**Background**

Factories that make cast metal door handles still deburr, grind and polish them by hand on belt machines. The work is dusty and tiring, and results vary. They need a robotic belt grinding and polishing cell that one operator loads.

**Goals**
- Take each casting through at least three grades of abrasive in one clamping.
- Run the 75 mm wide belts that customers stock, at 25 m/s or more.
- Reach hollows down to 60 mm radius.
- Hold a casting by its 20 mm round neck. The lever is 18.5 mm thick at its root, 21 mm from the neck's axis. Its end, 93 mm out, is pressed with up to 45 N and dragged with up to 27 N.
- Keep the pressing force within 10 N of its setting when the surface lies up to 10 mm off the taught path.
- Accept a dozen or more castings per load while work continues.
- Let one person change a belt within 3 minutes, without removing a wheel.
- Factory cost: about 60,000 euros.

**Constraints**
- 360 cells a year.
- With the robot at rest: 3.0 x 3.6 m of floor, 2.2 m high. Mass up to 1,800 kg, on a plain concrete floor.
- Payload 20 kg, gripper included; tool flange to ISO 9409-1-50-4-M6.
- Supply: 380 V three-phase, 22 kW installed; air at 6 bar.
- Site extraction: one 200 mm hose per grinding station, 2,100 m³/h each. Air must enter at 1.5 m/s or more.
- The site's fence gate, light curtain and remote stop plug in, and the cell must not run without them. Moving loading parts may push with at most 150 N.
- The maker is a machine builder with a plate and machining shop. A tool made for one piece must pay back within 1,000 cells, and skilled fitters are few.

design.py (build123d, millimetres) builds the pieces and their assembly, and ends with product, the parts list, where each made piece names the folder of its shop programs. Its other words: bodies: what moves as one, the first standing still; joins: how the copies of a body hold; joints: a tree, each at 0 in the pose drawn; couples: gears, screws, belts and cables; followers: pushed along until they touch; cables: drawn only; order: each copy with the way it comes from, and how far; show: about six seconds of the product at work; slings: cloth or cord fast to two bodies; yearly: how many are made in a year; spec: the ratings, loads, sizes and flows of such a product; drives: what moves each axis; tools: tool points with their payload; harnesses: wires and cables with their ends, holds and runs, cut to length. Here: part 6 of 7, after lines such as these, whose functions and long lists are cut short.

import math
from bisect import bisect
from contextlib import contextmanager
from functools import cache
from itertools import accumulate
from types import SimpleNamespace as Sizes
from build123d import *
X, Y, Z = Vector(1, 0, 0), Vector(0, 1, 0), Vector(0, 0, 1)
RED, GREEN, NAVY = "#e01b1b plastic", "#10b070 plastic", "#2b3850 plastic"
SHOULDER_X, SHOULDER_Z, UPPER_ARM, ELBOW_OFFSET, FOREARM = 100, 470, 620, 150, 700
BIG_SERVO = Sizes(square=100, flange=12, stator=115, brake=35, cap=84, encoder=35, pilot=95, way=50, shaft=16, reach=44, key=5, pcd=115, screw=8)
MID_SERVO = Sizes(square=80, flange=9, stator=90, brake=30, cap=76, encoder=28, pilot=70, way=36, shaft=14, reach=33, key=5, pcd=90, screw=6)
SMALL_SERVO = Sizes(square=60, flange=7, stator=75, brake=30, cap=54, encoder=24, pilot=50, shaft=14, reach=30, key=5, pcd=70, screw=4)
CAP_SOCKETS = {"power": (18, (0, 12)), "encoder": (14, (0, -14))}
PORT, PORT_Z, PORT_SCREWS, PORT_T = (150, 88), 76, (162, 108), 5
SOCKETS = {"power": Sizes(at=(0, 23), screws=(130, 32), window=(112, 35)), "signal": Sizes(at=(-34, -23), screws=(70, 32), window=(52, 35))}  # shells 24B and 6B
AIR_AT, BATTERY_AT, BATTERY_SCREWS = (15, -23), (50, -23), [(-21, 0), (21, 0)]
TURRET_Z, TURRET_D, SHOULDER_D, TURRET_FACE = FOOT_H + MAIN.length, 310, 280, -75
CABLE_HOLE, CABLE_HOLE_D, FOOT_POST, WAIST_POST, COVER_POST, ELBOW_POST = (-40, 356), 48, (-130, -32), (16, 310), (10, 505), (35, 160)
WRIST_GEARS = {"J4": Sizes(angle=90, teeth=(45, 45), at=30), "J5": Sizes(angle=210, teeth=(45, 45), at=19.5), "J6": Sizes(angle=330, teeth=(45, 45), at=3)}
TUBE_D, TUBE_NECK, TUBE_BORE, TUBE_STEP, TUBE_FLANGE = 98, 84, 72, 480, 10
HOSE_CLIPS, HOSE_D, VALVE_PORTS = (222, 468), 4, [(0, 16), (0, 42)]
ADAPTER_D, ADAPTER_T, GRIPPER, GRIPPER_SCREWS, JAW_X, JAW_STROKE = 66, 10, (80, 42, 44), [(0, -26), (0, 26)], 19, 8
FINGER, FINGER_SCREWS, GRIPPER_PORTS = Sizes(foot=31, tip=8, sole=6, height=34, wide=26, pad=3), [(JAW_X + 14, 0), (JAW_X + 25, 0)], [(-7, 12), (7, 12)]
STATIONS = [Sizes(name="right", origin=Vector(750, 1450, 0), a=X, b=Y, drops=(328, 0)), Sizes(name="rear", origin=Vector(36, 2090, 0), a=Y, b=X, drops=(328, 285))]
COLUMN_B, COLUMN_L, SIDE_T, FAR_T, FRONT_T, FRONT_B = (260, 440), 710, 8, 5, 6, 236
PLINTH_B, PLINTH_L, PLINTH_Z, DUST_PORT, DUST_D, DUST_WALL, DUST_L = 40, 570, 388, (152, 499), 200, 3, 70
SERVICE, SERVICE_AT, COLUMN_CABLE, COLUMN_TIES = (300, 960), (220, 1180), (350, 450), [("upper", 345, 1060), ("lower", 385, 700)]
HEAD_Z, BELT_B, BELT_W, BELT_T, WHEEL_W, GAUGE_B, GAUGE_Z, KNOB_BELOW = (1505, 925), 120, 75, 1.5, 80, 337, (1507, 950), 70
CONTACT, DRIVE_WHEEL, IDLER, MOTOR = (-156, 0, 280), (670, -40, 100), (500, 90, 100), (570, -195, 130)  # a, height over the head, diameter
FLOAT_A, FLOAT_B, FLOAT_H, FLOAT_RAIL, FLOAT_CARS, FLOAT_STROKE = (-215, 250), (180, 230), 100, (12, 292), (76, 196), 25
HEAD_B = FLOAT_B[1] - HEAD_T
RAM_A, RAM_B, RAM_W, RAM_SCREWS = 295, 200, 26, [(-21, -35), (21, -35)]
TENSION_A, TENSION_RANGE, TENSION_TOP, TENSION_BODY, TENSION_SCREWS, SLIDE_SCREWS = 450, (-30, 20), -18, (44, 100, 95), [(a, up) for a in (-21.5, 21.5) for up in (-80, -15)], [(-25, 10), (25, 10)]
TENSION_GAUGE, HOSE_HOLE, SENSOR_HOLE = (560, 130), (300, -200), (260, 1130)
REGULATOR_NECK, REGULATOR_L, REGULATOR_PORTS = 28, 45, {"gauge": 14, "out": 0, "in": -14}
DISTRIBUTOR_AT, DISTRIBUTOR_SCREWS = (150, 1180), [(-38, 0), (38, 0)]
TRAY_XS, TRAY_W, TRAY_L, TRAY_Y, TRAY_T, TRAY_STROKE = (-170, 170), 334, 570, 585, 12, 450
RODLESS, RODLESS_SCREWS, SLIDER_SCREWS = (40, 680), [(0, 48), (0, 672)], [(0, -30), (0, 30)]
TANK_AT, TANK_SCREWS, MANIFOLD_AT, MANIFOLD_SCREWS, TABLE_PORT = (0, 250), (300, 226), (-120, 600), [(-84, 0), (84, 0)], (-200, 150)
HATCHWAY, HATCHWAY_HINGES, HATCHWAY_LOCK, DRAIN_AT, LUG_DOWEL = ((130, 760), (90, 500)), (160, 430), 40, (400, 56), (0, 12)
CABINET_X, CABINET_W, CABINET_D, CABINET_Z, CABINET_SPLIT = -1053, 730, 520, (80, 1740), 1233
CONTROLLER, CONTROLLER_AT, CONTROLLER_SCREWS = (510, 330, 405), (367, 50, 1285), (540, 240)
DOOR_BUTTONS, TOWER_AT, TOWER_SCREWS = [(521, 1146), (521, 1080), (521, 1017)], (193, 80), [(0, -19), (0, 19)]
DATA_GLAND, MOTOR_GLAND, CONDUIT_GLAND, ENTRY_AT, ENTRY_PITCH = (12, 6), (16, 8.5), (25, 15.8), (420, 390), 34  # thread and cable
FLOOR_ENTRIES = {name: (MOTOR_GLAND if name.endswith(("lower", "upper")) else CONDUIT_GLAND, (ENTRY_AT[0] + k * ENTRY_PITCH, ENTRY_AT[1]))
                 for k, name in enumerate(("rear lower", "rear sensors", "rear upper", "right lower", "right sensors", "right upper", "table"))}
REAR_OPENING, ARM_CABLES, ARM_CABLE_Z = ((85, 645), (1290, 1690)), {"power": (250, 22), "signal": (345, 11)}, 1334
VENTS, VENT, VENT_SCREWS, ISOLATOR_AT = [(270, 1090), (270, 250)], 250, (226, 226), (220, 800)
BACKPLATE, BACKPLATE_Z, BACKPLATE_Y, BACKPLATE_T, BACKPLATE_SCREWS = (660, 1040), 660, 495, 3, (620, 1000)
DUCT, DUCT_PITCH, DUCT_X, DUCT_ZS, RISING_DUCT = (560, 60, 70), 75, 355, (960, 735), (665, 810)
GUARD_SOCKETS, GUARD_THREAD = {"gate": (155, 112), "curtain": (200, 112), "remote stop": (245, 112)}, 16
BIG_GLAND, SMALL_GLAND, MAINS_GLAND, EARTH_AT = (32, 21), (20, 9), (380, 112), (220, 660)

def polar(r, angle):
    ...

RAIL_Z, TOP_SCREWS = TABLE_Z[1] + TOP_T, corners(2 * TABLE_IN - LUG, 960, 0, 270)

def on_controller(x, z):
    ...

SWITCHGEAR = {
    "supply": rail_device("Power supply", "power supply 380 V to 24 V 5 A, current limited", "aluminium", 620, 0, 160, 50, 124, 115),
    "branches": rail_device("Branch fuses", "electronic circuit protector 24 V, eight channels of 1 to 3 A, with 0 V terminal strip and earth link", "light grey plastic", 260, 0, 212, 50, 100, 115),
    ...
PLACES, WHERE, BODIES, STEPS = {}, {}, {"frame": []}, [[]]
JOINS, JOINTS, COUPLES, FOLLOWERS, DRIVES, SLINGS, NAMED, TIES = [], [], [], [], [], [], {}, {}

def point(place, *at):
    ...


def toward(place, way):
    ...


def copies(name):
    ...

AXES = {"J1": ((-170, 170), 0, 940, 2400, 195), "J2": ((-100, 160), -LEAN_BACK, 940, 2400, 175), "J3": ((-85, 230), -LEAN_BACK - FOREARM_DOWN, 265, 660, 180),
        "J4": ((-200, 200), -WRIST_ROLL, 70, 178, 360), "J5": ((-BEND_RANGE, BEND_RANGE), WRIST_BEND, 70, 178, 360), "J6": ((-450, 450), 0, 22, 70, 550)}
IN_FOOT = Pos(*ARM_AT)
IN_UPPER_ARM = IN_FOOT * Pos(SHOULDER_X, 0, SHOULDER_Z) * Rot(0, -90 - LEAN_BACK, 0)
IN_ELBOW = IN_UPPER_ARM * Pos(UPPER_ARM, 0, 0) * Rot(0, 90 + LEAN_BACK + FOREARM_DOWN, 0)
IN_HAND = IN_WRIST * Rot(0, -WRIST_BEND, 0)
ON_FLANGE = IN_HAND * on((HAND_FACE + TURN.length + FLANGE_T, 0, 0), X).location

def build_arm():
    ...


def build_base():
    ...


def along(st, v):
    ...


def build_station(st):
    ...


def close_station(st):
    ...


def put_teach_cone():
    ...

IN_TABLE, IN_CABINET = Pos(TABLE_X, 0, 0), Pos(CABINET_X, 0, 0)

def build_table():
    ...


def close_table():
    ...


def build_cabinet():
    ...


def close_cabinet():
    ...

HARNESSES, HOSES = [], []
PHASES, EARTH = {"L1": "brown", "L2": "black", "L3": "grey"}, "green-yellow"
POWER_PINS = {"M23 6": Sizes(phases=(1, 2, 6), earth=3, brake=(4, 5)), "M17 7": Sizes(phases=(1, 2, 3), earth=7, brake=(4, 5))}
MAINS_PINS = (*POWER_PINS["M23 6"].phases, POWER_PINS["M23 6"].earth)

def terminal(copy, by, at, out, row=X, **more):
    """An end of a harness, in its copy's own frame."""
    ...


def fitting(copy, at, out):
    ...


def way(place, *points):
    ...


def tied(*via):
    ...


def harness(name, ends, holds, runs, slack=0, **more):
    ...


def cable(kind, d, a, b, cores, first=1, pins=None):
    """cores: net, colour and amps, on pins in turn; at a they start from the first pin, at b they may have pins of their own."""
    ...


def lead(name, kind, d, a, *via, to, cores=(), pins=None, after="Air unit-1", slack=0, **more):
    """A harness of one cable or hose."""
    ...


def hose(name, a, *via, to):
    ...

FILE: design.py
def wire_arm():
    """One torsion harness from the foot through the three hollow reducers to every servo and the gripper's valve.

    It lies on the axis for 235 mm at J1, 245 at J2 and 220 at J3, and is tied with each axis at the middle of its range:
    720, 530 and 720 degrees a metre each way, where its loose wires and thin data pairs bear 750 or more.
    """
    side = lambda axis, s, plug, exit: terminal(NAMED[axis], plug, (s.square / 2 + 6, 0, s.stator - 16), X, Z, exit=exit)
    cap = lambda axis, s, exit: terminal(NAMED[f"{axis} encoder"], "M12 8", (s.cap / 2 + 4, 0, s.stator + s.brake + 12), X, Z, exit=exit)
    inlet = lambda which, plug, amps: terminal("Connector plate-1", plug, (*SOCKETS[which].at, PORT_T - 12), -Z, drawn=f"{which.capitalize()} socket-1", amps=amps)
    rear = lambda axis, which, plug: terminal(NAMED[f"{axis} encoder"], plug, (*CAP_SOCKETS[which][1], SMALL_SERVO.stator + SMALL_SERVO.brake + SMALL_SERVO.encoder + 6), Z, keyed=f"coded insert {axis}")
    ends = {"power": inlet("power", "heavy-duty 40", 16), "signal": inlet("signal", "heavy-duty 24", 10), "battery": terminal("Battery box-1", "Micro-Fit 2x6", (0, 0, -8), -Z),
            "J1": side("J1", BIG_SERVO, "M23 6", -Y), "J2": side("J2", BIG_SERVO, "M23 6", Y), "J3": side("J3", MID_SERVO, "M17 7", Y),
            "J1 encoder": cap("J1", BIG_SERVO, -Y), "J2 encoder": cap("J2", BIG_SERVO, Y), "J3 encoder": cap("J3", MID_SERVO, Y),
            **{axis: rear(axis, "power", "M17 7") for axis in WRIST_GEARS}, **{f"{axis} encoder": rear(axis, "encoder", "M12 8") for axis in WRIST_GEARS},
            "valve": terminal("Gripper valve-1", "M8 4", (0, 4, 104), Z), "air in": fitting("Connector plate-1", (*AIR_AT, 0), -Z), "air out": fitting("Gripper valve-1", (-23, 0, 30), -X)}
    holds = {"fork": {"at": point(IN_FOOT, CABLE_HOLE[0], TURRET_FACE - 5, CABLE_HOLE[1]), "along": -Y}, "fan": {"at": point(IN_ELBOW, -130, -95, 150), "along": toward(IN_ELBOW, -X)}}
    sleeved = lambda *via: {"via": list(via), "cover": "braid"}
    runs = [*[[end, "foot"] for end in ("power", "signal", "battery", "air in")],
            sleeved("foot", *way(IN_FOOT, (-55, -6, 24), (-14, -1, 40), (0, 0, 75), (0, 0, 180), (0, 0, 280)), "waist"),
            tied("waist", *way(IN_FOOT, (0, 30, 360), (-15, 76, 374)), "J1"),
            tied("waist", *way(IN_FOOT, (-4, 34, 385), (-25, 62, 432)), "J1 encoder"),
            ["waist", *way(IN_FOOT, (-12, -22, 350)), "fork"],
            tied("fork", *way(IN_FOOT, (-60, -130, 358), (-75, -170, 390)), "J2"),
            tied("fork", *way(IN_FOOT, (-64, -140, 350), (-66, -220, 388)), "J2 encoder"),
            tied("fork", *way(IN_FOOT, (-48, -130, 395), (-45, -160, 470)), "cover"),
            sleeved("cover", *way(IN_FOOT, (75, -168, 478), (SHOULDER_X, -125, SHOULDER_Z), (SHOULDER_X, 0, SHOULDER_Z), (SHOULDER_X, 120, SHOULDER_Z)), "shoulder"),
            sleeved("shoulder", *way(IN_UPPER_ARM, (200, 168, 0), (420, 168, 0)), "elbow"),
            sleeved("elbow", *way(IN_ELBOW, (0, 135, 0), (0, 30, 0), (0, -85, 0), (18, -128, -22), (75, -135, -42), (150, -110, 0), (185, -93, 70), (145, -93, 132)), "gearbox"),
            sleeved("gearbox", *way(IN_ELBOW, (-2, -106, 132), (12, -120, 98), (60, -114, 112), (104, -88, 114)), "J3"), sleeved("gearbox", "fan"),
            sleeved("gearbox", *way(IN_ELBOW, (-8, -112, 140), (4, -142, 112), (55, -142, 118), (98, -134, 100)), "J3 encoder"),
            ["gearbox", *way(IN_ELBOW, (-30, -98, 190), (-38, -70, 245)), "air out"],
            *[sleeved("fan", *way(IN_ELBOW, bend), end) for end, bend in (("J4", (-245, -50, 180)), ("J5", (-232, -70, 135)), ("J6", (-275, -25, 140)), ("valve", (-200, -50, 215)),
                                                                               ("J4 encoder", (-235, -50, 205)), ("J5 encoder", (-222, -72, 150)), ("J6 encoder", (-262, -25, 160)))]]
    wires, cables = [], []
    for k, (axis, size, amps) in enumerate(zip(AXES, (14, 14, 18, 20, 20, 20), (11, 11, 5, 2.6, 2.6, 2.6))):
        encoder, pins = f"{axis} encoder", POWER_PINS[ends[axis]["by"]]
        wires += [[f"{axis} {net}", f"power.{4 * k + n}", f"{axis}.{pin}", f"AWG{size} PTFE {colour}", amps] for n, (net, colour, pin) in enumerate(zip("UVW", ("red", "white", "black"), pins.phases), 1)]
        wires.append(["PE", f"power.{4 * k + 4}", f"{axis}.{pins.earth}", f"AWG{size} PTFE {EARTH}", 0])
        for pin, (brake, supply, battery, colour) in enumerate((("BRAKE+", "5V", "BATTERY+", "brown"), ("BRAKE-", "0V", "BATTERY-", "blue")), 1):
            wires += [[f"{axis} {brake}", f"power.{24 + 2 * k + pin}", f"{axis}.{pins.brake[pin - 1]}", f"AWG24 PTFE {colour}", 0.6],
                      [f"{axis} {supply}", f"signal.{4 * k + pin}", f"{encoder}.{pin}", f"AWG24 PTFE {colour}", 0.1],
                      [battery, f"battery.{2 * k + pin}", f"{encoder}.{4 + pin}", f"AWG26 PTFE {colour}", 0.001]]
        cables.append({"kind": "2x0.14 screened twisted PTFE robot cable", "d": 2.4, "from": "signal", "to": encoder,  # its screen ends on the plugs' shells
                       "cores": [[f"{axis} {net}", str(4 * k + pin), str(pin), colour, 0.05] for pin, net, colour in ((3, "DATA+", "white"), (4, "DATA-", "green"))]})
    wires += [[net, f"power.{35 + pin}", f"valve.{pin}", f"AWG24 PTFE {colour}", 0.05] for pin, net, colour in ((2, "RELEASE", "white"), (3, "0V", "blue"), (4, "GRIP", "black"))]
    cables.append({"kind": "PU hose 4x2.5", "d": 4, "from": "air in", "to": "air out"})
    harness("Arm", ends, holds, runs, wires=wires, cables=cables, after="Power socket-1")
    dress_gripper()


def dress_gripper():
    """The gripper's two hoses, one to shut it and one to open it: over the roll axis, through both clips, and side by side in a coil over the wrist."""
    def coil(body, start, finish, turns, shift, r=19):
        axis = Plane(origin=start, z_dir=finish - start, x_dir=(finish - start).cross(Y))
        rise = (finish - start).length / (4 * turns)
        return [[body, point(axis, *polar(r, 90 * k), rise * k + shift), toward(axis, Vector(*polar(1, 90 * k + 90), rise / (1.57 * r)))] for k in range(4 * turns + 1)]
    onward, up = toward(IN_ELBOW, X), toward(IN_ELBOW, Z)
    top = lambda x, high, y=0: point(IN_ELBOW, x, y, ELBOW_OFFSET + high)
    for (_, port), (across, high), side in zip(VALVE_PORTS, GRIPPER_PORTS, (-1, 1)):
        clipped, shift = [["forearm", top(x, TUBE_D / 2 + 4, 6 * side), onward] for x in HOSE_CLIPS], side * HOSE_D / 2
        HOSES.append({"d": HOSE_D, "finish": RED, "through": [
            ["elbow", point(WHERE["Gripper valve-1"], 0, -24, port), up], ["elbow", top(40, 112 + port / 3, 4 * side), onward - up * 0.5], ["forearm", top(128, 78, 4 * side), onward],
            *coil("forearm", top(160, 81), top(190, 79), 2, shift, 15), *clipped, *coil("forearm", top(TUBE_STEP + 16, 44, -50), top(568, 62, -45), 5, shift),
            *coil("hand", point(IN_HAND, 75, -62, 78), point(IN_HAND, 140, -88, 48), 4, shift), *coil("hand", point(IN_HAND, 150, -92, 36), point(IN_HAND, 168, -92, -14), 3, shift),
            ["flange", point(ON_FLANGE, -GRIPPER[0] / 2 - 12, across, ADAPTER_T + high), toward(ON_FLANGE, X)]]})
    HOSES.append({"d": 4, "finish": "#8a5a30 plastic", "through": [["forearm", top(255, -50), onward - up], ["forearm", top(330, -78), onward], ["forearm", top(TUBE_STEP, -51), onward + up * 0.2]]})


def ledge(device, side, depth, pitch, x=0):
    """Terminals on the upper (1) or lower (-1) ledge of a unit on the rails."""
    unit = SWITCHGEAR[device]
    return terminal(unit.copy, "ferrule", (x, side * unit.h / 2, depth), Y * side, pitch=pitch)


def ducted(ends, depth, risers=()):
    """Breakouts and runs that lead the backplate's terminals into the nearest duct, and the ducts into the rising one."""
    y, holds, runs = BACKPLATE_Y - depth, {}, []

    def node(x, z):
        holds[f"x{x} z{z}"] = {"at": point(IN_CABINET, x, y, z), "along": Z if x == RISING_DUCT[0] else X}
        return f"x{x} z{z}"
    rows = {z: {RISING_DUCT[0]} for z in DUCT_ZS}
    for name, end in ends.items():
        z = min(DUCT_ZS, key=lambda z: abs(z - end["at"].Z))
        x = DUCT_X + round((end["at"].X - CABINET_X - DUCT_X) / DUCT_PITCH) * DUCT_PITCH + 38
        rows[z].add(x)
        runs.append(tied(name, node(x, z)))
    lines = [[(x, z) for x in sorted(xs)] for z, xs in rows.items()] + [[(RISING_DUCT[0], z) for z in sorted((*DUCT_ZS, *risers))]]
    for k, line in enumerate(lines, 1):
        runs += [{"via": [node(*a), node(*b)], "in": f"Wiring duct-{k}"} for a, b in zip(line, line[1:])]
    return holds, runs, [node(RISING_DUCT[0], z) for z in risers]


def board_terminal(ref, x, side):
    return terminal("Interface board-1", "ferrule", (x, 32.6 * side, 6.7), Y * side, board="Interface board-1", ref=ref)


def controller_socket(by, x, z, **more):
    return terminal("Controller-1", by, (*on_controller(x, z), -CONTROLLER[1]), -Z, **more)


def entry(name, dx=0, dy=0, dz=0):
    return TIES[f"{name} entry"]["at"] + Vector(dx, dy, dz)


def mains_cores(amps):
    return [*[(net, colour, amps) for net, colour in PHASES.items()], ("PE", EARTH, 0)]


def wire_power():
    depth, inverters, each, control = 48, range(1, 5), 9, 5
    drives = each * len(inverters)
    ends = {**{f"{name} {role}": ledge(name, side * up, depth, 14) for name, up in (("breaker", -1), ("k1", 1), ("k2", -1)) for role, side in (("in", 1), ("out", -1))},
            "breaker tap": ledge("breaker", 1, 30, 14), "aux in": ledge("aux", -1, depth, 14), "fuses in": ledge("fuses", 1, depth, 12, 1.5 * DUCT_PITCH), **{f"fuses {k}": ledge("fuses", -1, depth, 17.5, (k - 2.5) * DUCT_PITCH) for k in inverters},
            "earths": ledge("fuses", -1, 32, 7, 0.5 * DUCT_PITCH), **{f"inverter {k}": terminal(f"Inverter-{k}", "ferrule", (0, 108, 56), Y, pitch=9) for k in inverters}}
    holds, runs, (earthing, inlet) = ducted(ends, depth, (695, 1085))
    ends |= {"mains supply": {"by": "open", "at": point(IN_CABINET, MAINS_GLAND[0], 950, 11), "out": -Y}, "cores": {"by": "strip", "at": point(IN_CABINET, 580, ISOLATOR_AT[0], 560), "along": Z},
             "line": terminal("Isolator switch-1", "ferrule", (0, -24, -60), -Z, pitch=16), "load": terminal("Isolator switch-1", "ferrule", (0, 24, -60), -Z, pitch=16),
             "earth": terminal(NAMED["main earth"], "ring M6", (0, 0, 8), Y, Z), "bond": terminal(NAMED["main earth"], "ring M6", (0, 0, 11), X, Z)}
    runs += [["mains supply", "mains", *way(IN_CABINET, (MAINS_GLAND[0], 330, 120), (500, 225, 260)), "cores", "line"], ["cores", *way(IN_CABINET, (600, 180, 640), (680, 170, 560)), "earth"],
             tied("load", *way(IN_CABINET, (610, 260, 860), (630, 340, 1110), (660, 410, 1160)), inlet), tied("bond", *way(IN_CABINET, (716, 410, 660), (690, 447, 662)), earthing)]
    links = [("cores", "line", 16, drives + control), ("load", "breaker in", 16, drives + control), ("breaker out", "k1 in", 16, drives), ("k1 out", "k2 in", 16, drives), ("k2 out", "fuses in", 16, drives),
             ("breaker tap", "aux in", 10, control), *[(f"fuses {k}", f"inverter {k}", 2.5, each) for k in inverters]]
    wires = [[net, f"{a}.{pin}", f"{b}.{pin}", f"{size} mm2 {colour} 600 V", amps] for a, b, size, amps in links for pin, (net, colour) in enumerate(PHASES.items(), 1)]
    earths = [("cores.4", "earth.1", 16), ("bond.1", "fuses in.4", 16), ("fuses in.5", "aux in.4", 10), *[(f"earths.{k}", f"inverter {k}.4", 2.5) for k in inverters]]
    wires += [["PE", a, b, f"{size} mm2 {EARTH}"] for a, b, size in earths]
    harness("Power", ends, holds, runs, wires=wires, cables=[cable("4x16 cable", BIG_GLAND[1], "mains supply", "cores", mains_cores(drives + control))], after="Controller-1")
    lead("Controller mains", "4x1.5 cable", MOTOR_GLAND[1], ledge("aux", 1, 24, 14), "controller entry", point(IN_CABINET, 118, 445, 1325), to=controller_socket("M23 6", 135, 1420, exit=-Y, fitted_in_place=True), cores=mains_cores(4.7),
         pins=MAINS_PINS, after="Controller-1", slack=14)
    harness("Supply mains", {"a": ledge("aux", 1, 52, 14), "b": ledge("supply", 1, 70, 8)}, {}, [tied("a", point(IN_CABINET, 130, 432, 1215), "b")],
            wires=[[net, f"a.{pin}", f"b.{pin}", f"1.5 mm2 {colour} 600 V", amps] for pin, (net, colour, amps) in enumerate(mains_cores(0.3), 1)], after="Controller-1")


def wire_control():
    depth, inverters = 20, [f"inverter {k}" for k in range(4, 0, -1)]
    ends = {"fused": ledge("branches", -1, 60, 5), "common": ledge("branches", -1, 36, 5), "earth bar": ledge("fuses", 1, depth, 7, -DUCT_PITCH / 2),
            "inputs": ledge("plc", -1, 55, 5, -DUCT_PITCH / 2), "outputs": ledge("plc", -1, 55, 5, DUCT_PITCH / 2), "safety": ledge("safety", -1, 66, 5), "safe drives": ledge("safety", -1, 30, 5),
            "k1": ledge("k1", 1, depth, 8), "k2": ledge("k2", 1, depth, 8), **{f"inverter {k}": terminal(f"Inverter-{k}", "ferrule", (25, 108, 26), Y, pitch=5) for k in range(1, 5)}}
    ends |= {"J1": board_terminal("J1", -30.5, -1), "J2": board_terminal("J2", 25, -1)}
    holds, runs, (low, high) = ducted(ends, depth, (535, 1085))
    ends |= {"fan": terminal("Cabinet fan-1", "lead", (100, 0, -30), X, Y),
             "screen": terminal("Touchscreen-1", "pluggable 5.08 4", (40, -68.5, -20), -Y), **{name: terminal(NAMED[name], "ferrule", (16, 0, -24), X, Y, pitch=6) for name in ("start", "reset", "stop")}}
    runs += [tied(low, *way(IN_CABINET, (690, 440, 330)), "fan"),
             {"via": [high, *way(IN_CABINET, (700, 440, 1170), (700, 160, 1190)), "jamb", *way(IN_CABINET, (700, 80, 880), (660, 50, 790)), "door"], "cover": "grey spiral"},
             ["door", *way(IN_CABINET, (560, 20, 965), (430, 20, 950)), "screen"], *[["door", name] for name in ("start", "reset", "stop")]]
    loads = [("inputs", 0.4), ("safety", 2.6), ("J1", 0.15), ("fan", 0.85), ("screen", 0.35)]
    wires = [[net, f"{strip}.{k}", f"{name}.{pin}", f"0.75 mm2 {colour} flex", amps] for k, (name, amps) in enumerate(loads, 1) for pin, strip, net, colour in ((1, "fused", "+24V", "red"), (2, "common", "0V", "blue"))]
    wires.append(["0V>PE", "common.8", "earth bar.1", f"2.5 mm2 {EARTH} flex"])  # EN 60204-1, 9.4.3: an earth fault trips its branch
    signals = [("+24V", "fused.6", "start.1"), ("START", "inputs.4", "start.2"), ("RESET A", "safety.3", "reset.1"), ("RESET B", "reset.2", "k1.3"), ("RESET C", "k1.4", "k2.3"), ("RESET D", "k2.4", "safety.4"),
               *[(f"STOP {k}", f"safety.{4 + k}", f"stop.{k}") for k in range(1, 5)], ("K1", "safety.9", "k1.1"), ("K2", "safety.10", "k2.1"), ("0V", "common.6", "k1.2"), ("0V", "common.7", "k2.2"),
               ("+24V", "fused.7", "k2.5"), ("POWER ON", "inputs.5", "k2.6"), ("STOPPED", "safe drives.5", "inputs.6"), ("OPEN HOODS", "outputs.4", "safe drives.6"),
               *[(f"{tier}_IN", f"outputs.{k}", f"J2.{k}") for k, tier in enumerate(("RED", "AMBER", "GREEN"), 1)]]
    for pin, net in enumerate(("STO 1", "STO 2", "QUICK STOP", "0V"), 1):
        stops = [f"safe drives.{pin}", *[f"{inverter}.{4 + pin}" for inverter in inverters]]
        signals += [(net, a, b) for a, b in zip(stops, stops[1:])]
    wires += [[*signal, "0.5 mm2 blue flex", 0.2] for signal in signals]
    bus = [("BUS A", "white", 0.05), ("BUS B", "green", 0.05)]
    cables = [cable("2x0.25 screened twisted cable", 4, a, b, bus, 5 if a == "outputs" else 3) for a, b in zip(["outputs", *inverters], inverters)]
    cables.append(cable("2x0.25 screened twisted cable", 4, "screen", "inputs", []) | {"cores": [["PANEL A", "3", "7", "white", 0.05], ["PANEL B", "4", "8", "green", 0.05]]})
    harness("Control", ends, holds, runs, wires=wires, cables=cables, after="Controller-1")
    harness("Supply output", {"a": ledge("supply", -1, 88, 6), "b": ledge("branches", -1, 88, 6)}, {}, [tied("a", point(IN_CABINET, 186, 405, 1012), "b")],
            wires=[[net, f"a.{pin}", f"b.{pin}", f"1.5 mm2 {colour} flex", 5] for pin, net, colour in ((1, "+24V", "red"), (2, "0V", "blue"))], after="Controller-1")
    stop_nets = ["ARM STOP 1", "ARM STOP 2", "0V", *[f"PANEL STOP {k}" for k in range(1, 5)], "ARM CLEAR 1", "ARM CLEAR 2"]
    lead("Stop cable", "9x0.5 cable", MOTOR_GLAND[1], ledge("safety", 1, 20, 5, -11), "stops entry", point(IN_CABINET, 450, 440, 1340), to=controller_socket("M12 12", 470, 1440, exit=-Y, fitted_in_place=True),
         cores=[(net, colour, 0.2) for net, colour in zip(stop_nets, ("white", "brown", "blue", "green", "yellow", "grey", "pink", "red", "black"))], after="Controller-1", slack=10)
    lead("Network cable", "Cat6", DATA_GLAND[1], terminal("PLC-1", "RJ45", (64.5, 50, 18), Y), "network entry", point(IN_CABINET, 400, 470, 1410), to=controller_socket("RJ45", 410, 1460, fitted_in_place=True), after="Controller-1")
    lead("Tower cable", "4x0.5 cable", DATA_GLAND[1], board_terminal("J3", 25.4, 1), "tower entry", *way(IN_CABINET, (520, 475, 1500), (300, 400, 1712), (205, 140, 1704), (*TOWER_AT, 1728)),
         to=terminal("Tower foot-1", "lead", (0, 0, 0), -Z), cores=[("GREEN", "green", 0.05), ("AMBER", "yellow", 0.05), ("RED", "red", 0.05), ("LAMP+", "brown", 0.13)], after="Controller-1")


def wire_guards():
    """The site's fence, which the cell needs in service, plugs in here; with a socket empty the safety relay does not reset.

    Gate and remote stop act as the stop button does. The light curtain closes the loading place: a hand in it vents the trays,
    and stops the arm unless the controller's safe zone outputs say that the arm is clear of the table.
    """
    nets = {"gate": [f"GATE {k}" for k in range(1, 5)], "curtain": ["+24V", "CURTAIN 1", "0V", "CURTAIN 2"], "remote stop": [f"REMOTE STOP {k}" for k in range(1, 5)]}
    ends = {"safety": ledge("safety", -1, 88, 5), **{name: terminal(NAMED[f"{name} socket"], "solder", (0, 0, -11), -Z, pitch=2) for name in GUARD_SOCKETS}}
    runs = [{"via": ["safety", *way(IN_CABINET, (430, 350, 980), (290, 260, 760), (190, 260, 400), (195, 280, 150)), "guards"], "cover": "grey spiral"}, *[tied("guards", name) for name in GUARD_SOCKETS]]
    wires = [[net, f"safety.{4 * k + pin}", f"{name}.{pin}", f"0.34 mm2 {colour}", 0.3] for k, name in enumerate(GUARD_SOCKETS) for pin, (net, colour) in enumerate(zip(nets[name], ("brown", "white", "blue", "black")), 1)]
    harness("Guards", ends, {}, runs, wires=wires, after="Controller-1")


def wire_pendant():
    loop = [(385, -12, 1280), (333, -22, 1236), (273, -22, 1140), (231, -22, 1032), (177, -22, 846), (167, -22, 744), (177, -20, 666), (207, -16, 633), (240, -12, 666), (258, -10, 756), (246, -10, 876),
            (204, -10, 954), (123, -14, 1056), (51, -20, 1164), (3, -20, 1278), (-33, -20, 1428), (-45, -15, 1566), (-33, -5, 1680), (-8, 60, 1745), (60, 200, 1765), (105, 380, 1810)]
    lead("Pendant cable", "pendant cable, 12 cores", SMALL_GLAND[1], terminal("Pendant-1", "mould", (-20, -144, 38), (-Y - X * 0.6 + Z * 0.6).normalized()), *way(IN_CABINET, *loop), "roof", point(IN_CABINET, 112, 440, 1680), point(IN_CABINET, 148, 412, 1620),
         to=controller_socket("M17 12", 150, 1560, exit=Y, fitted_in_place=True), amps=0.5)


def floor_way(name, y):
    """Through a gland in the cabinet's floor and along the shop's floor, turning right at y."""
    lane, z = entry(name).X, FLOOR_ENTRIES[name][0][1] / 2 + 2
    return [entry(name, dz=70), f"{name} entry", Vector(lane, 415, 28), Vector(lane, 520, z), Vector(lane, y - 400, z), Vector(lane + 35, y - 60, z), Vector(lane + 300, y, z)]


def manifold_port(k):
    return fitting("Valve manifold-1", (-63 + 18 * k, 40, 22), Y)


def wire_table():
    x, buttons = TABLE_PORT[0], [name for name in NAMED if name.startswith("button")]
    ends = {"plc": ledge("plc", 1, 48, 4, 24), "safety": ledge("safety", 1, 88, 5), "dump": terminal("Dump valve-1", "M12 5", (-22, 0, 34), -X, Y),
            "valves": terminal("Valve manifold-1", "M12 8", (-74, 0, 24), -X, Y), "switch": terminal("Pick switch-1", "M12 4", (0, 68, 20), -Y),
            **{name: terminal(NAMED[name], "ferrule", (0, 0, -32), -Z, pitch=8) for name in buttons},
            "tank": terminal("Air tank-1", "M12 4", (-100, 0, 270), Z), **{f"tray {k}": terminal(f"Tray cylinder-{k}", "lead", (-20, RODLESS[1], 12), Y) for k in (1, 2)}}
    holds = {"top": {"at": point(IN_CABINET, 490, 310, 1120), "along": -Z}}
    trunk = [*way(IN_CABINET, (540, 285, 900), (520, 280, 500), (590, 330, 280)), *floor_way("table", 1250),
             *way(IN_TABLE, (x - 200, 1250, 8), (x + 10, 1150, 12), (x, 960, 110), (x - 10, 860, 130)), "table"]
    runs = [tied("plc", *way(IN_CABINET, (365, 400, 1208), (440, 335, 1195)), "top"), tied("safety", point(IN_CABINET, 465, 360, 1200), "top"), {"via": ["top", *trunk], "cover": "conduit 12"},
            tied("table", *way(IN_TABLE, (-280, 620, 46)), "valves"), tied("table", *way(IN_TABLE, (-262, 615, 85)), "dump"),
            tied("table", *way(IN_TABLE, (-300, 400, 60), (-300, 150, 400), (-280, 60, 530)), "soffit"), *[tied("soffit", point(WHERE[NAMED[name]], -15, 15, -95), name) for name in buttons],
            {"via": ["table", *way(IN_TABLE, (-255, 770, 130), (x - 15, 860, 175), (x + 60, 930, 200), (250, 900, 260), (360, 830, 480)), "switch"], "cover": "sleeve"},
            tied("table", *way(IN_TABLE, (-250, 480, 150), (-180, 330, 370)), "tank"),
            *[tied("table", *way(IN_TABLE, (-262, 745, 90), (x / 2 - 70, 700, 330), (x - 5, RODLESS[1] + 62, 570), (x - 12, RODLESS[1] + 45, RAIL_Z + 10)), f"tray {k}") for k, x in enumerate(TRAY_XS, 1)]]
    signals = [*[(net, f"{name}.{pin}") for k, name in enumerate(buttons, 1) for pin, net in ((1, "+24V"), (2, f"BUTTON {k}"))], ("+24V", "switch.1"), ("PICKED", "switch.4"), ("0V", "valves.7"),
               *[(f"VALVE {k}", f"valves.{k}") for k in range(1, 5)], ("+24V", "tank.1"), ("AIR", "tank.4"),
               *[(net, f"tray {k}.{pin}") for k in (1, 2) for pin, net in enumerate(("+24V", f"TRAY {k} IN", f"TRAY {k} OUT"), 1)]]
    wires = [[net, f"plc.{k}", pin, "0.34 mm2 blue", 0.1] for k, (net, pin) in enumerate(signals, 1)]
    wires += [[net, f"safety.{pin}", f"dump.{pin}", "0.34 mm2 blue", 0.1] for pin, net in enumerate(("AIR ON 1", "AIR ON 2", "0V", "VENTED"), 1)]
    harness("Table", ends, holds, runs, wires=wires, after="Air unit-1")

    hose("Shop air", {"by": "open", "at": point(IN_TABLE, 300, 1300, 5), "out": -Y}, *way(IN_TABLE, (290, 1050, 60), (250, 920, 400)), to=fitting("Air unit-1", (-45, 0, 30), -X))
    hose("Tank hose", fitting("Air unit-1", (45, 0, 30), X), *way(IN_TABLE, (-60, 920, 380), (x + 40, 890, 185), (x + 20, 850, 170), (100, 600, 150), (280, 330, 150)), to=fitting("Air tank-1", (220, 0, 125), X))
    hose("Drain hose", fitting("Air tank-1", (0, 8, 16), Y), *way(IN_TABLE, (40, 350, 46), (200, DRAIN_AT[0], 52)), to=fitting("Drain cock-1", (0, 0, -14), -Z))
    hose("Manifold hose", fitting("Air tank-1", (0, 95, 125), Y), to=fitting("Valve manifold-1", (-26, -40, 22), -Y))
    for k, (tray, side) in enumerate((tray, side) for tray in (0, 1) for side in (-8, 8)):
        rise = way(IN_TABLE, (TRAY_XS[tray] / 2 - 20 + side, 730, 200), (TRAY_XS[tray] + side, RODLESS[1] + 78, 580), (TRAY_XS[tray] + side, RODLESS[1] + 50, RAIL_Z + 13))
        hose(f"Tray hose {k + 1}", manifold_port(4 + k), *rise, to=fitting(f"Tray cylinder-{tray + 1}", (side, RODLESS[1], 12), Y))


def from_table(k):
    """A hose from the manifold through the table's port and along the floor beside the base."""
    x = TABLE_PORT[0] + 8 + 8 * k
    return [manifold_port(k), *way(IN_TABLE, (x, 860, 142), (x + 50 + 10 * k, 1020, 90), (x + 70 + 10 * k, 1200, 5))]


def on_station(st, *points):
    return [st.origin + along(st, Vector(p)) for p in points]

def column_entry(st, shift):
    """From the floor up through the plinth's grommet."""
    b, z = COLUMN_CABLE
    approach = [(250, b + 2 * shift, 7), (620, b + 2 * shift, 9)] if st is STATIONS[0] else [(730 - 2 * shift, -300, 7), (730 - 2 * shift, b - 200, 9)]
    return on_station(st, *approach, (715, b + shift, 220), (650, b + shift, z - 25), (PLINTH_L - 10, b + shift, z - 15))


def wire_station(st):
    """The distributor feeds two regulators a head, each with its gauge: the one on the column's front sets the contact force, the one on its far side the belt's tension."""
    k = STATIONS.index(st)
    at = lambda *points: on_station(st, *points)
    b, z = COLUMN_CABLE
    port = lambda copy, out, *p: {"on": copy, "by": "fitting", "at": at(p)[0], "out": out}
    outlet = lambda a, side: port(NAMED[f"{st.name} distributor"], Z * side, DISTRIBUTOR_AT[0] + a, COLUMN_B[0] + SIDE_T + 14, DISTRIBUTOR_AT[1] + 15 * side)
    for n, ((which, a, _), head) in enumerate(zip(COLUMN_TIES, HEAD_Z)):
        name, number = f"{st.name} {which}", 4 - 2 * k - n
        shift = (n - 0.5) * 30 * (1 - 2 * k)
        lead(f"Motor cable, {name}", "4x1.5 screened chain cable", MOTOR_GLAND[1], terminal(f"Inverter-{number}", "ferrule", (0, -108, 70), -Y, pitch=9), *floor_way(name, column_entry(st, shift)[0].Y),
             *column_entry(st, shift), *at((a + 45, 300, 475), (a, 280, 590)), name, *at((a + 5, 315, head + MOTOR[1] + 65)), to=terminal(NAMED[name], "M23 6", (108, 40 * (1 - 2 * k), -125), Y * (1 - 2 * k)),
             cores=[*[(net, colour, 8) for net, colour in zip("UVW", PHASES.values())], ("PE", EARTH, 0)], pins=MAINS_PINS)
        hole, low = HOSE_HOLE[0], head + HOSE_HOLE[1]
        feeds = {"float": ([(128, 300, 1290), (110, 335, 1400)], [(140, 320, 1040), (150, 365, 910), (105, 345, 866)]),
                 "tension": ([(200, 335, 1330), (400, 350, 1480), (530, 325, 1520)], [(185, 335, 1060), (290, 375, 915), (440, 375, 895), (540, 335, 945)])}
        lines = {"float": ([(200, 335, low + 80), (hole - 12, 310, low + 6), (hole - 2, 264, low + 5), (hole + 10, 215, low + 18), (RAM_A + 50, 190, head - 105)],
                           port(NAMED[f"{name} float"][0], -Z, RAM_A + 55, RAM_B, head - RAM_W / 2)),
                 "tension": ([(540, 325, head + 55), (480, 305, head - 10), (360, 335, head - 130), (hole + 8, 310, low - 2), (hole, 264, low - 5), (hole - 15, 205, low + 5), (hole - 25, 180, low + 55), (hole + 20, 200, head - 98)],
                             port(NAMED[f"{name} tension"][0], -st.a, TENSION_A - TENSION_BODY[1] / 2, HEAD_B - 12, head - 100))}
        for (use, (line, cylinder)), across in zip(lines.items(), (-20, 20)):
            gauge, regulator = NAMED[f"{name} {use} panel"]
            ports = {role: fitting(regulator, (x, 0, -REGULATOR_L), -Z) for role, x in REGULATOR_PORTS.items()}
            hose(f"Feed hose, {name} {use}", outlet(across, 1 - 2 * n), *at(*feeds[use][n]), to=ports["in"])
            hose(f"Gauge hose, {name} {use}", ports["gauge"], *way(WHERE[gauge], (-28, 0, -88), (0, 0, -55)), to=fitting(gauge, (0, 0, -14), -Z))
            hose(f"Cylinder hose, {name} {use}", ports["out"], *at(*line), to=cylinder)
    behind = at((-40, b - 100, 5), (620, b - 80, 6)) if k == 0 else at((-200, 600, 24), (620, 560, 6))
    hose(f"Supply hose, {st.name}", *from_table(3 - k), *behind, *at((722, b - 40 + 120 * k, 240), (650, b, z + 10), (PLINTH_L - 10, b, z + 15), (200, b, 520), (DISTRIBUTOR_AT[0], 290, 700)), to=outlet(0, -1))


def wire_earth():
    """Doors and base each have their own way to the cabinet's earth, and the table has its way through the base; the motors' earth cores bond the columns, the servos' the arm."""
    for a, b, hang in (("lower jamb", "lower door", 80), ("upper jamb", "upper door", 80), ("cabinet", "base side", 150), ("base front", "table", 70)):
        ends = {key: {"on": (stud := NAMED[f"{name} stud"]), "by": "ring M6", "at": point(WHERE[stud], 0, 0, 8), "out": -Z, "row": toward(WHERE[stud], Z)} for key, name in (("a", a), ("b", b))}
        p, q = (end["at"] + end["row"] * 15 for end in ends.values())
        harness(f"Earth, {b}", ends, {}, [["a", Vector((p.X + q.X) / 2, (p.Y + q.Y) / 2, min(p.Z, q.Z) - hang), "b"]], wires=[["PE", "a.1", "b.1", f"6 mm2 {EARTH} flex"]], after="Air unit-1")


def wire_sensors(st):
    """The hood doors' locking switches go to the safety relay, the tensioners' belt-break switches to the PLC."""
    k, (a, z), hub = STATIONS.index(st), SENSOR_HOLE, f"{st.name} hood"
    at = lambda *points: on_station(st, *points)
    x = 330 - 40 * k
    ends = {"plc": ledge("plc", 1, 48, 4, -42 - 20 * k), "safety": ledge("safety", 1, 64 - 22 * k, 5)}
    holds = {"top": {"at": point(IN_CABINET, x, 310, 1110), "along": -Z}}
    runs = [tied("plc", point(IN_CABINET, x - 35, 380, 1192), "top"), tied("safety", *way(IN_CABINET, (395, 415 + 22 * k, 1200), (x + 15, 350, 1180)), "top"),
            {"via": ["top", *way(IN_CABINET, (x + 50, 270, 700), (490 - 80 * k, 285, 360)), *floor_way(f"{st.name} sensors", column_entry(st, 0)[0].Y), *column_entry(st, 0), *at((400, 350, 460), (a + 20, 300, 620)),
                     f"{st.name} riser"], "cover": "conduit 12"},
            {"via": [f"{st.name} riser", *at((a, 296, z - 30), (a, 264, z), (a + 35, 228, z)), hub], "cover": "sleeve"}]
    belt_ways = [*at((440, 235, 1165), (385, 240, 1215)), f"{st.name} bypass", *at((372, 215, 1315), (345, 172, 1390), (345, 172, 1455))], at((445, 215, 1125), (385, 190, 1075), (335, 172, 980), (345, 172, 915))
    wires, cables = [], []
    for n, (which, head, door) in enumerate(zip(("upper", "lower"), HEAD_Z, ("front", "back"))):
        switch = NAMED[f"{st.name} {door} switch"]
        up = toward(WHERE[switch], Y).Z
        ends[which] = {"on": NAMED[f"{st.name} {which} tension"][0], "by": "lead", "at": at((TENSION_A - TENSION_BODY[1] / 2, HEAD_B - TENSION_BODY[0] + 6, head + TENSION_TOP - 10))[0], "out": -st.a, "row": Z}
        ends[door] = terminal(switch, "M12 5", (0, 48 * up, 9), Y * up, Z, exit=X, keyed=f"label {door}")
        runs += [{"via": [hub, *belt_ways[n], which], "cover": "sleeve"}, [hub, *at((440 + 52 * n, 205, 1170), (444 + 54 * n, 130, 1255)), door]]
        wires += [[f"{st.name} {which} {net}", f"plc.{2 * n + pin}", f"{which}.{pin}", "0.34 mm2 blue silicone", 0.05] for pin, net in enumerate(("feed", "belt"), 1)]
        cores = [("+24V", "brown", 0.05), (f"{st.name} {door} shut 1", "white", 0.01), ("0V", "blue", 0.35), (f"{st.name} {door} shut 2", "black", 0.01), (f"{st.name} {door} release", "grey", 0.3)]
        cables.append(cable("5x0.25 cable", 5.2, "safety", door, cores, 5 * n + 1))
    harness(f"Sensors, {st.name}", ends, holds, runs, wires=wires, cables=cables, after="Air unit-1")


def wire_arm_supply():
    for k, (which, kind, plug, amps) in enumerate((("power", "screened robot motor cable, 39 cores, 2.5 mm2 for J1 and J2", "heavy-duty 40", 11), ("signal", "screened robot encoder cable, 12 pairs", "heavy-duty 24", 0.1))):
        x, d = ARM_CABLES[which]
        socket = terminal(f"{which.capitalize()} socket-1", plug, (0, 0, 22), Z, amps=16)
        down = [*way(IN_CABINET, (x, 680, 1240), (x, 700, 400), (x - 10, 800, 50), (x - 40, 1050, d / 2 + 1), (x - 30, 1300, d / 2 + 1)), socket["at"] + Vector(-220 + 50 * k, -10, -130)]
        lead(f"Arm {which} cable", kind, d, controller_socket(plug, x, ARM_CABLE_Z, amps=16), f"arm {which}", *down, to=socket, amps=amps)
    hose("Arm hose", *from_table(1), Vector(560, 1305, 5), Vector(450, 1330, 5), Vector(100, 1400, 5), Vector(-250, 1330, 5), Vector(-365, 1350, 25), Vector(-440, 1450, 200), Vector(-440, 1450, 380), to=fitting("Connector plate-1", (*AIR_AT, PORT_T), Z))


def move(seconds, pose, others=(), **more):
    return {"move": dict(zip(AXES, pose)) | dict(others), "seconds": seconds, **more}


TUCKED, OVER_TRAY, IN_NEST = (-25, 0, 5, 48, -110, 0), (-45.8, 45.9, 41.1, 48, -156.2, -45.8), (-45.8, 55.1, 36, 48, -141.9, -45.8)
BEFORE_BELT, AT_BELT = (19, -17, 33, 15, -141, 0), (23.7, -5.3, 40.3, 7.7, -140, 0)
SHOW = [move(0.7, TUCKED, {"right tray": TRAY_STROKE / 2}), move(0.8, OVER_TRAY, {"right tray": TRAY_STROKE}), move(0.5, IN_NEST), move(0.3, IN_NEST, {"left jaw": JAW_STROKE, "right jaw": JAW_STROKE}), move(0.5, OVER_TRAY),
        move(1.1, BEFORE_BELT, {"right tray": 0}), move(0.5, AT_BELT, {"right upper motor": 360}), move(1.3, (*AT_BELT[:5], 270), {"right upper motor": 1440, "right upper float": FLOAT_STROKE / 2}, steady=True),
        move(0.5, (*BEFORE_BELT[:5], 270), {"right upper motor": 1800, "right upper float": 0})]

build_base()
for station in STATIONS:
    build_station(station)
put_teach_cone()
build_arm()
build_cabinet()
build_table()
close_table()
wire_arm()
wire_power()
wire_control()
wire_guards()
wire_pendant()
wire_table()
for station in STATIONS:
    wire_station(station)
    wire_sensors(station)
    close_station(station)
wire_earth()
wire_arm_supply()
close_cabinet()

if __name__ == "__main__":
    assembly = Compound(children=[
        *copies("Long wall"),  # Long wall
        *copies("Cross wall"),  # Cross wall
        *copies("Wing wall"),  # Wing wall
        *copies("Wing end"),  # Wing end
        *copies("Sill"),  # Sill
        *copies("Wing sill"),  # Wing sill
        *copies("Deck"),  # Deck
        *copies("Wing deck"),  # Wing deck
        *copies("Riser plate"),  # Riser plate
        *copies("Earth stud"),  # Earth stud
        *copies("Table tie"),  # Table tie
        *copies("Levelling foot"),  # Levelling foot
        *copies("Lock nut M20"),  # Lock nut M20
        *copies("Floor anchor"),  # Floor anchor
        *copies("Sole stud"),  # Sole stud
        *copies("Plinth floor"),  # Plinth floor
        *copies("Column leg"),  # Column leg
        *copies("Sole"),  # Sole
        *copies("Column side"),  # Column side
        *copies("Column front"),  # Column front
        *copies("Column back"),  # Column back
        *copies("Column far side"),  # Column far side
        *copies("Plinth back"),  # Plinth back
        *copies("Plinth side"),  # Plinth side
        *copies("Spark baffle"),  # Spark baffle
        *copies("Dust spigot"),  # Dust spigot
        *copies("Column rib"),  # Column rib
        *copies("Hood bar"),  # Hood bar
        *copies("Nut M12"),  # Nut M12
        *copies("Tie mount"),  # Tie mount
        *copies("Tie post 30"),  # Tie post 30
        *copies("Dust hatch"),  # Dust hatch
        *copies("Button screw M5x10"),  # Button screw M5x10
        *copies("Grommet 30"),  # Grommet 30
        *copies("Grommet 80"),  # Grommet 80
        *copies("Gauge"),  # Gauge
        *copies("Panel nut"),  # Panel nut
        *copies("Regulator"),  # Regulator
        *copies("Regulator nut"),  # Regulator nut
        *copies("Air distributor"),  # Air distributor
        *copies("Screw M5x10"),  # Screw M5x10
        *copies("Float rail"),  # Float rail
        *copies("Carriage"),  # Carriage
        *copies("Screw M5x16"),  # Screw M5x16
        *copies("Float arm"),  # Float arm
        *copies("Head plate"),  # Head plate
        *copies("Screw M10x30"),  # Screw M10x30
        *copies("Wheel axle"),  # Wheel axle
        *copies("Hanging arm"),  # Hanging arm
        *copies("Screw M12x35"),  # Screw M12x35
        *copies("Small wheel axle"),  # Small wheel axle
        *copies("Axle sleeve"),  # Axle sleeve
        *copies("Screw M12x60"),  # Screw M12x60
        *copies("Screw M12x75"),  # Screw M12x75
        *copies("Belt motor"),  # Belt motor
        *copies("Belt motor rotor"),  # Belt motor rotor
        *copies("Motor bracket"),  # Motor bracket
        *copies("Screw M8x20"),  # Screw M8x20
        *copies("Washered screw M8x20"),  # Washered screw M8x20
        *copies("Motor pulley"),  # Motor pulley
        *copies("Tension cylinder"),  # Tension cylinder
        *copies("Tension piston"),  # Tension piston
        *copies("Screw M6x55"),  # Screw M6x55
        *copies("Idler slide"),  # Idler slide
        *copies("Idler yoke"),  # Idler yoke
        *copies("Dowel 12x80"),  # Dowel 12x80
        *copies("Heavy washer M12"),  # Heavy washer M12
        *copies("Screw M12x40"),  # Screw M12x40
        *copies("Pivot block"),  # Pivot block
        *copies("Screw M6x30"),  # Screw M6x30
        *copies("Screw M8x35"),  # Screw M8x35
        *copies("Drive axle"),  # Drive axle
        *copies("Bolt M12x30"),  # Bolt M12x30
        *copies("Screw M5x50"),  # Screw M5x50
        *copies("Float cylinder"),  # Float cylinder
        *copies("Float piston"),  # Float piston
        *copies("Screw M6x16"),  # Screw M6x16
        *copies("Tracking knob"),  # Tracking knob
        *copies("Knob clip"),  # Knob clip
        *copies("Drive wheel"),  # Drive wheel
        *copies("Drive tyre"),  # Drive tyre
        *copies("Inner ring 6205"),  # Inner ring 6205
        *copies("Outer ring 6205"),  # Outer ring 6205
        *copies("Bearing spacer"),  # Bearing spacer
        *copies("Inner spacer"),  # Inner spacer
        *copies("Bore circlip 52"),  # Bore circlip 52
        *copies("Circlip 25"),  # Circlip 25
        *copies("Dust cap"),  # Dust cap
        *copies("Contact wheel"),  # Contact wheel
        *copies("Tyre"),  # Tyre
        *copies("Small wheel"),  # Small wheel
        *copies("Small tyre"),  # Small tyre
        *copies("Drive belt"),  # Drive belt
        *copies("Abrasive belt 2580"),  # Abrasive belt 2580
        *copies("Abrasive belt 2290"),  # Abrasive belt 2290
        *copies("Mullion post"),  # Mullion post
        *copies("Mullion"),  # Mullion
        *copies("Screw M6x20"),  # Screw M6x20
        *copies("Door switch"),  # Door switch
        *copies("Screw M4x25"),  # Screw M4x25
        *copies("Hood rim"),  # Hood rim
        *copies("Hood face"),  # Hood face
        *copies("Front door"),  # Front door
        *copies("Door tongue"),  # Door tongue
        *copies("Hinge leaf"),  # Hinge leaf
        *copies("Hinge flap"),  # Hinge flap
        *copies("Back door"),  # Back door
        *copies("Hood liner"),  # Hood liner
        *copies("Lock body"),  # Lock body
        *copies("Lock spindle"),  # Lock spindle
        *copies("Screw M4x8"),  # Screw M4x8
        *copies("Long cam"),  # Long cam
        *copies("Button screw M6x12"),  # Button screw M6x12
        *copies("Abrasive belt 2520"),  # Abrasive belt 2520
        *copies("Cone tab"),  # Cone tab
        *copies("Teach cone"),  # Teach cone
        *copies("Screw M8x50"),  # Screw M8x50
        *copies("Turret"),  # Turret
        *copies("Main reducer seal"),  # Main reducer seal
        *copies("Main reducer case"),  # Main reducer case
        *copies("Main reducer hub"),  # Main reducer hub
        *copies("Main reducer sleeve"),  # Main reducer sleeve
        *copies("Main centre gear"),  # Main centre gear
        *copies("Main pipe"),  # Main pipe
        *copies("Main reducer O-ring"),  # Main reducer O-ring
        *copies("Screw M4x12"),  # Screw M4x12
        *copies("Screw M10x50"),  # Screw M10x50
        *copies("Stop peg"),  # Stop peg
        *copies("Screw M12x20"),  # Screw M12x20
        *copies("Grease nipple"),  # Grease nipple
        *copies("Drain plug"),  # Drain plug
        *copies("Arm foot"),  # Arm foot
        *copies("Foot peg"),  # Foot peg
        *copies("Stop buffer"),  # Stop buffer
        *copies("Tie post 110"),  # Tie post 110
        *copies("Tie post 70"),  # Tie post 70
        *copies("Main servo stator"),  # Main servo stator
        *copies("Main servo rotor"),  # Main servo rotor
        *copies("Main servo brake"),  # Main servo brake
        *copies("Main servo encoder"),  # Main servo encoder
        *copies("Main pinion"),  # Main pinion
        *copies("Screw M8x22"),  # Screw M8x22
        *copies("Screw M8x60"),  # Screw M8x60
        *copies("Upper arm"),  # Upper arm
        *copies("Washered screw M12x40"),  # Washered screw M12x40
        *copies("Elbow housing"),  # Elbow housing
        *copies("Elbow reducer seal"),  # Elbow reducer seal
        *copies("Elbow reducer case"),  # Elbow reducer case
        *copies("Elbow reducer hub"),  # Elbow reducer hub
        *copies("Elbow reducer sleeve"),  # Elbow reducer sleeve
        *copies("Elbow centre gear"),  # Elbow centre gear
        *copies("Elbow pipe"),  # Elbow pipe
        *copies("Elbow reducer O-ring"),  # Elbow reducer O-ring
        *copies("Screw M6x45"),  # Screw M6x45
        *copies("Elbow servo stator"),  # Elbow servo stator
        *copies("Elbow servo rotor"),  # Elbow servo rotor
        *copies("Elbow servo brake"),  # Elbow servo brake
        *copies("Elbow servo encoder"),  # Elbow servo encoder
        *copies("Elbow pinion"),  # Elbow pinion
        *copies("Screw M6x18"),  # Screw M6x18
        *copies("Washered screw M10x40"),  # Washered screw M10x40
        *copies("Roll reducer case"),  # Roll reducer case
        *copies("Roll reducer hub"),  # Roll reducer hub
        *copies("Roll reducer generator"),  # Roll reducer generator
        *copies("Screw M5x30"),  # Screw M5x30
        *copies("Roll gear"),  # Roll gear
        *copies("Forearm collar"),  # Forearm collar
        *copies("Screw M5x22"),  # Screw M5x22
        *copies("Inner ring 6804"),  # Inner ring 6804
        *copies("Outer ring 6804"),  # Outer ring 6804
        *copies("Forearm tube"),  # Forearm tube
        *copies("Screw M5x20"),  # Screw M5x20
        *copies("Wrist housing"),  # Wrist housing
        *copies("Cross shaft"),  # Cross shaft
        *copies("Inner ring 6800"),  # Inner ring 6800
        *copies("Outer ring 6800"),  # Outer ring 6800
        *copies("Mitre spacer"),  # Mitre spacer
        *copies("Train spacer"),  # Train spacer
        *copies("Key"),  # Key
        *copies("Flange mitre gear"),  # Flange mitre gear
        *copies("Circlip 10"),  # Circlip 10
        *copies("Bend shaft"),  # Bend shaft
        *copies("Inner ring 6204"),  # Inner ring 6204
        *copies("Outer ring 6204"),  # Outer ring 6204
        *copies("Steady bush"),  # Steady bush
        *copies("Needle bearing"),  # Needle bearing
        *copies("Bend mitre gear"),  # Bend mitre gear
        *copies("Flange shaft"),  # Flange shaft
        *copies("Thrust race"),  # Thrust race
        *copies("Thrust seat"),  # Thrust seat
        *copies("Bore circlip 47"),  # Bore circlip 47
        *copies("Screw M5x45"),  # Screw M5x45
        *copies("Circlip 20"),  # Circlip 20
        *copies("Bend gear"),  # Bend gear
        *copies("Flange gear"),  # Flange gear
        *copies("Shim pack"),  # Shim pack
        *copies("Hose clip"),  # Hose clip
        *copies("Screw M4x14"),  # Screw M4x14
        *copies("Inner ring 6806"),  # Inner ring 6806
        *copies("Outer ring 6806"),  # Outer ring 6806
        *copies("Hand housing"),  # Hand housing
        *copies("Idler pin"),  # Idler pin
        *copies("Train gear"),  # Train gear
        *copies("Train idler"),  # Train idler
        *copies("Train cover"),  # Train cover
        *copies("Button screw M3x8"),  # Button screw M3x8
        *copies("Bend reducer case"),  # Bend reducer case
        *copies("Bend reducer hub"),  # Bend reducer hub
        *copies("Bend reducer generator"),  # Bend reducer generator
        *copies("Dowel 5x16"),  # Dowel 5x16
        *copies("Hand cheek"),  # Hand cheek
        *copies("Screw M6x40"),  # Screw M6x40
        *copies("Flange reducer case"),  # Flange reducer case
        *copies("Flange reducer hub"),  # Flange reducer hub
        *copies("Flange reducer generator"),  # Flange reducer generator
        *copies("Tool flange"),  # Tool flange
        *copies("Motor plate"),  # Motor plate
        *copies("Wrist servo stator"),  # Wrist servo stator
        *copies("Wrist servo rotor"),  # Wrist servo rotor
        *copies("Wrist servo brake"),  # Wrist servo brake
        *copies("Wrist servo encoder"),  # Wrist servo encoder
        *copies("Roll pinion"),  # Roll pinion
        *copies("Bend pinion"),  # Bend pinion
        *copies("Flange pinion"),  # Flange pinion
        *copies("Gripper valve"),  # Gripper valve
        *copies("Connector plate"),  # Connector plate
        *copies("Screw M5x12"),  # Screw M5x12
        *copies("Signal socket"),  # Signal socket
        *copies("Battery box"),  # Battery box
        *copies("Power socket"),  # Power socket
        *copies("Motor cover"),  # Motor cover
        *copies("Washered screw M6x16"),  # Washered screw M6x16
        *copies("Shoulder cover"),  # Shoulder cover
        *copies("Button screw M5x12"),  # Button screw M5x12
        *copies("Elbow cover"),  # Elbow cover
        *copies("Washered screw M16x45"),  # Washered screw M16x45
        *copies("Dowel 10x40"),  # Dowel 10x40
        *copies("Dowel 6x12"),  # Dowel 6x12
        *copies("Gripper adapter"),  # Gripper adapter
        *copies("Screw M6x12"),  # Screw M6x12
        *copies("Gripper body"),  # Gripper body
        *copies("Gripper jaw"),  # Gripper jaw
        *copies("Finger"),  # Finger
        *copies("Jaw pad"),  # Jaw pad
        *copies("Cabinet floor"),  # Cabinet floor
        *copies("Cabinet leg"),  # Cabinet leg
        *copies("Foot pad"),  # Foot pad
        *copies("Lower shell"),  # Lower shell
        *copies("Backplate post"),  # Backplate post
        *copies("Cabinet shelf"),  # Cabinet shelf
        *copies("Seal rail"),  # Seal rail
        *copies("Seal jamb"),  # Seal jamb
        *copies("Upper shell"),  # Upper shell
        *copies("Cabinet roof"),  # Cabinet roof
        *copies("Clinch nut M4"),  # Clinch nut M4
        *copies("Clinch nut M6"),  # Clinch nut M6
        *copies("Gland M16"),  # Gland M16
        *copies("Gland nut M16"),  # Gland nut M16
        *copies("Gland M25"),  # Gland M25
        *copies("Gland nut M25"),  # Gland nut M25
        *copies("Gland M12"),  # Gland M12
        *copies("Gland nut M12"),  # Gland nut M12
        *copies("Lifting eye"),  # Lifting eye
        *copies("Gland M32"),  # Gland M32
        *copies("Gland nut M32"),  # Gland nut M32
        *copies("Guard socket"),  # Guard socket
        *copies("Gland M20"),  # Gland M20
        *copies("Gland nut M20"),  # Gland nut M20
        *copies("Tower foot"),  # Tower foot
        *copies("Tower base"),  # Tower base
        *copies("Green tier"),  # Green tier
        *copies("Amber tier"),  # Amber tier
        *copies("Red tier"),  # Red tier
        *copies("Tower cap"),  # Tower cap
        *copies("Backplate"),  # Backplate
        *copies("DIN rail 450"),  # DIN rail 450
        *copies("DIN rail 550"),  # DIN rail 550
        *copies("Wiring duct"),  # Wiring duct
        *copies("Power supply"),  # Power supply
        *copies("Branch fuses"),  # Branch fuses
        *copies("PLC"),  # PLC
        *copies("Safety relay"),  # Safety relay
        *copies("Breaker"),  # Breaker
        *copies("First contactor"),  # First contactor
        *copies("Second contactor"),  # Second contactor
        *copies("Control fuses"),  # Control fuses
        *copies("Distribution block"),  # Distribution block
        *copies("Inverter"),  # Inverter
        *copies("Board spacer"),  # Board spacer
        *copies("Interface board"),  # Interface board
        *copies("Screw M8x16"),  # Screw M8x16
        *copies("Vent grille"),  # Vent grille
        *copies("Fan grille"),  # Fan grille
        *copies("Cabinet fan"),  # Cabinet fan
        *copies("Screw M4x10"),  # Screw M4x10
        *copies("Isolator"),  # Isolator
        *copies("Isolator switch"),  # Isolator switch
        *copies("Controller"),  # Controller
        *copies("Operator panel"),  # Operator panel
        *copies("Controller breaker"),  # Controller breaker
        *copies("Controller fan guard"),  # Controller fan guard
        *copies("Controller vent"),  # Controller vent
        *copies("Controller lock"),  # Controller lock
        *copies("Reset button"),  # Reset button
        *copies("Start button"),  # Start button
        *copies("Fault lamp"),  # Fault lamp
        *copies("Stop collar"),  # Stop collar
        *copies("Controller stop"),  # Controller stop
        *copies("Pendant"),  # Pendant
        *copies("Pendant screen"),  # Pendant screen
        *copies("Pendant keypad"),  # Pendant keypad
        *copies("Pendant stop"),  # Pendant stop
        *copies("Lower door"),  # Lower door
        *copies("Hinge block"),  # Hinge block
        *copies("Hinge knuckle"),  # Hinge knuckle
        *copies("Short cam"),  # Short cam
        *copies("Door gasket"),  # Door gasket
        *copies("Touchscreen"),  # Touchscreen
        *copies("Touchscreen glass"),  # Touchscreen glass
        *copies("Green button"),  # Green button
        *copies("Contact block"),  # Contact block
        *copies("Black button"),  # Black button
        *copies("Stop button"),  # Stop button
        *copies("Stop contact block"),  # Stop contact block
        *copies("Upper door"),  # Upper door
        *copies("Door buffer"),  # Door buffer
        *copies("Table floor"),  # Table floor
        *copies("Table leg"),  # Table leg
        *copies("Table side"),  # Table side
        *copies("Table door side"),  # Table door side
        *copies("Door keeper"),  # Door keeper
        *copies("Table door"),  # Table door
        *copies("Drain cock"),  # Drain cock
        *copies("Table front"),  # Table front
        *copies("Table back"),  # Table back
        *copies("Fascia"),  # Fascia
        *copies("Top lug"),  # Top lug
        *copies("Grommet 90"),  # Grommet 90
        *copies("Air tank"),  # Air tank
        *copies("Valve manifold"),  # Valve manifold
        *copies("Dump valve"),  # Dump valve
        *copies("Button plate"),  # Button plate
        *copies("Washered screw M12x30"),  # Washered screw M12x30
        *copies("Pick switch"),  # Pick switch
        *copies("Air unit"),  # Air unit
        *copies("Table top"),  # Table top
        *copies("Grommet 40"),  # Grommet 40
        *copies("Tray rail"),  # Tray rail
        *copies("Tray cylinder"),  # Tray cylinder
        *copies("Tray slider"),  # Tray slider
        *copies("Tray plate"),  # Tray plate
        *copies("Tray cover"),  # Tray cover
        *copies("Nest plate"),  # Nest plate
        *copies("Button screw M6x16"),  # Button screw M6x16
        *copies("Bellows"),  # Bellows
        *copies("Nest handle"),  # Nest handle
        *copies("Service cover"),  # Service cover
        *copies("Rear panel"),  # Rear panel
    ])
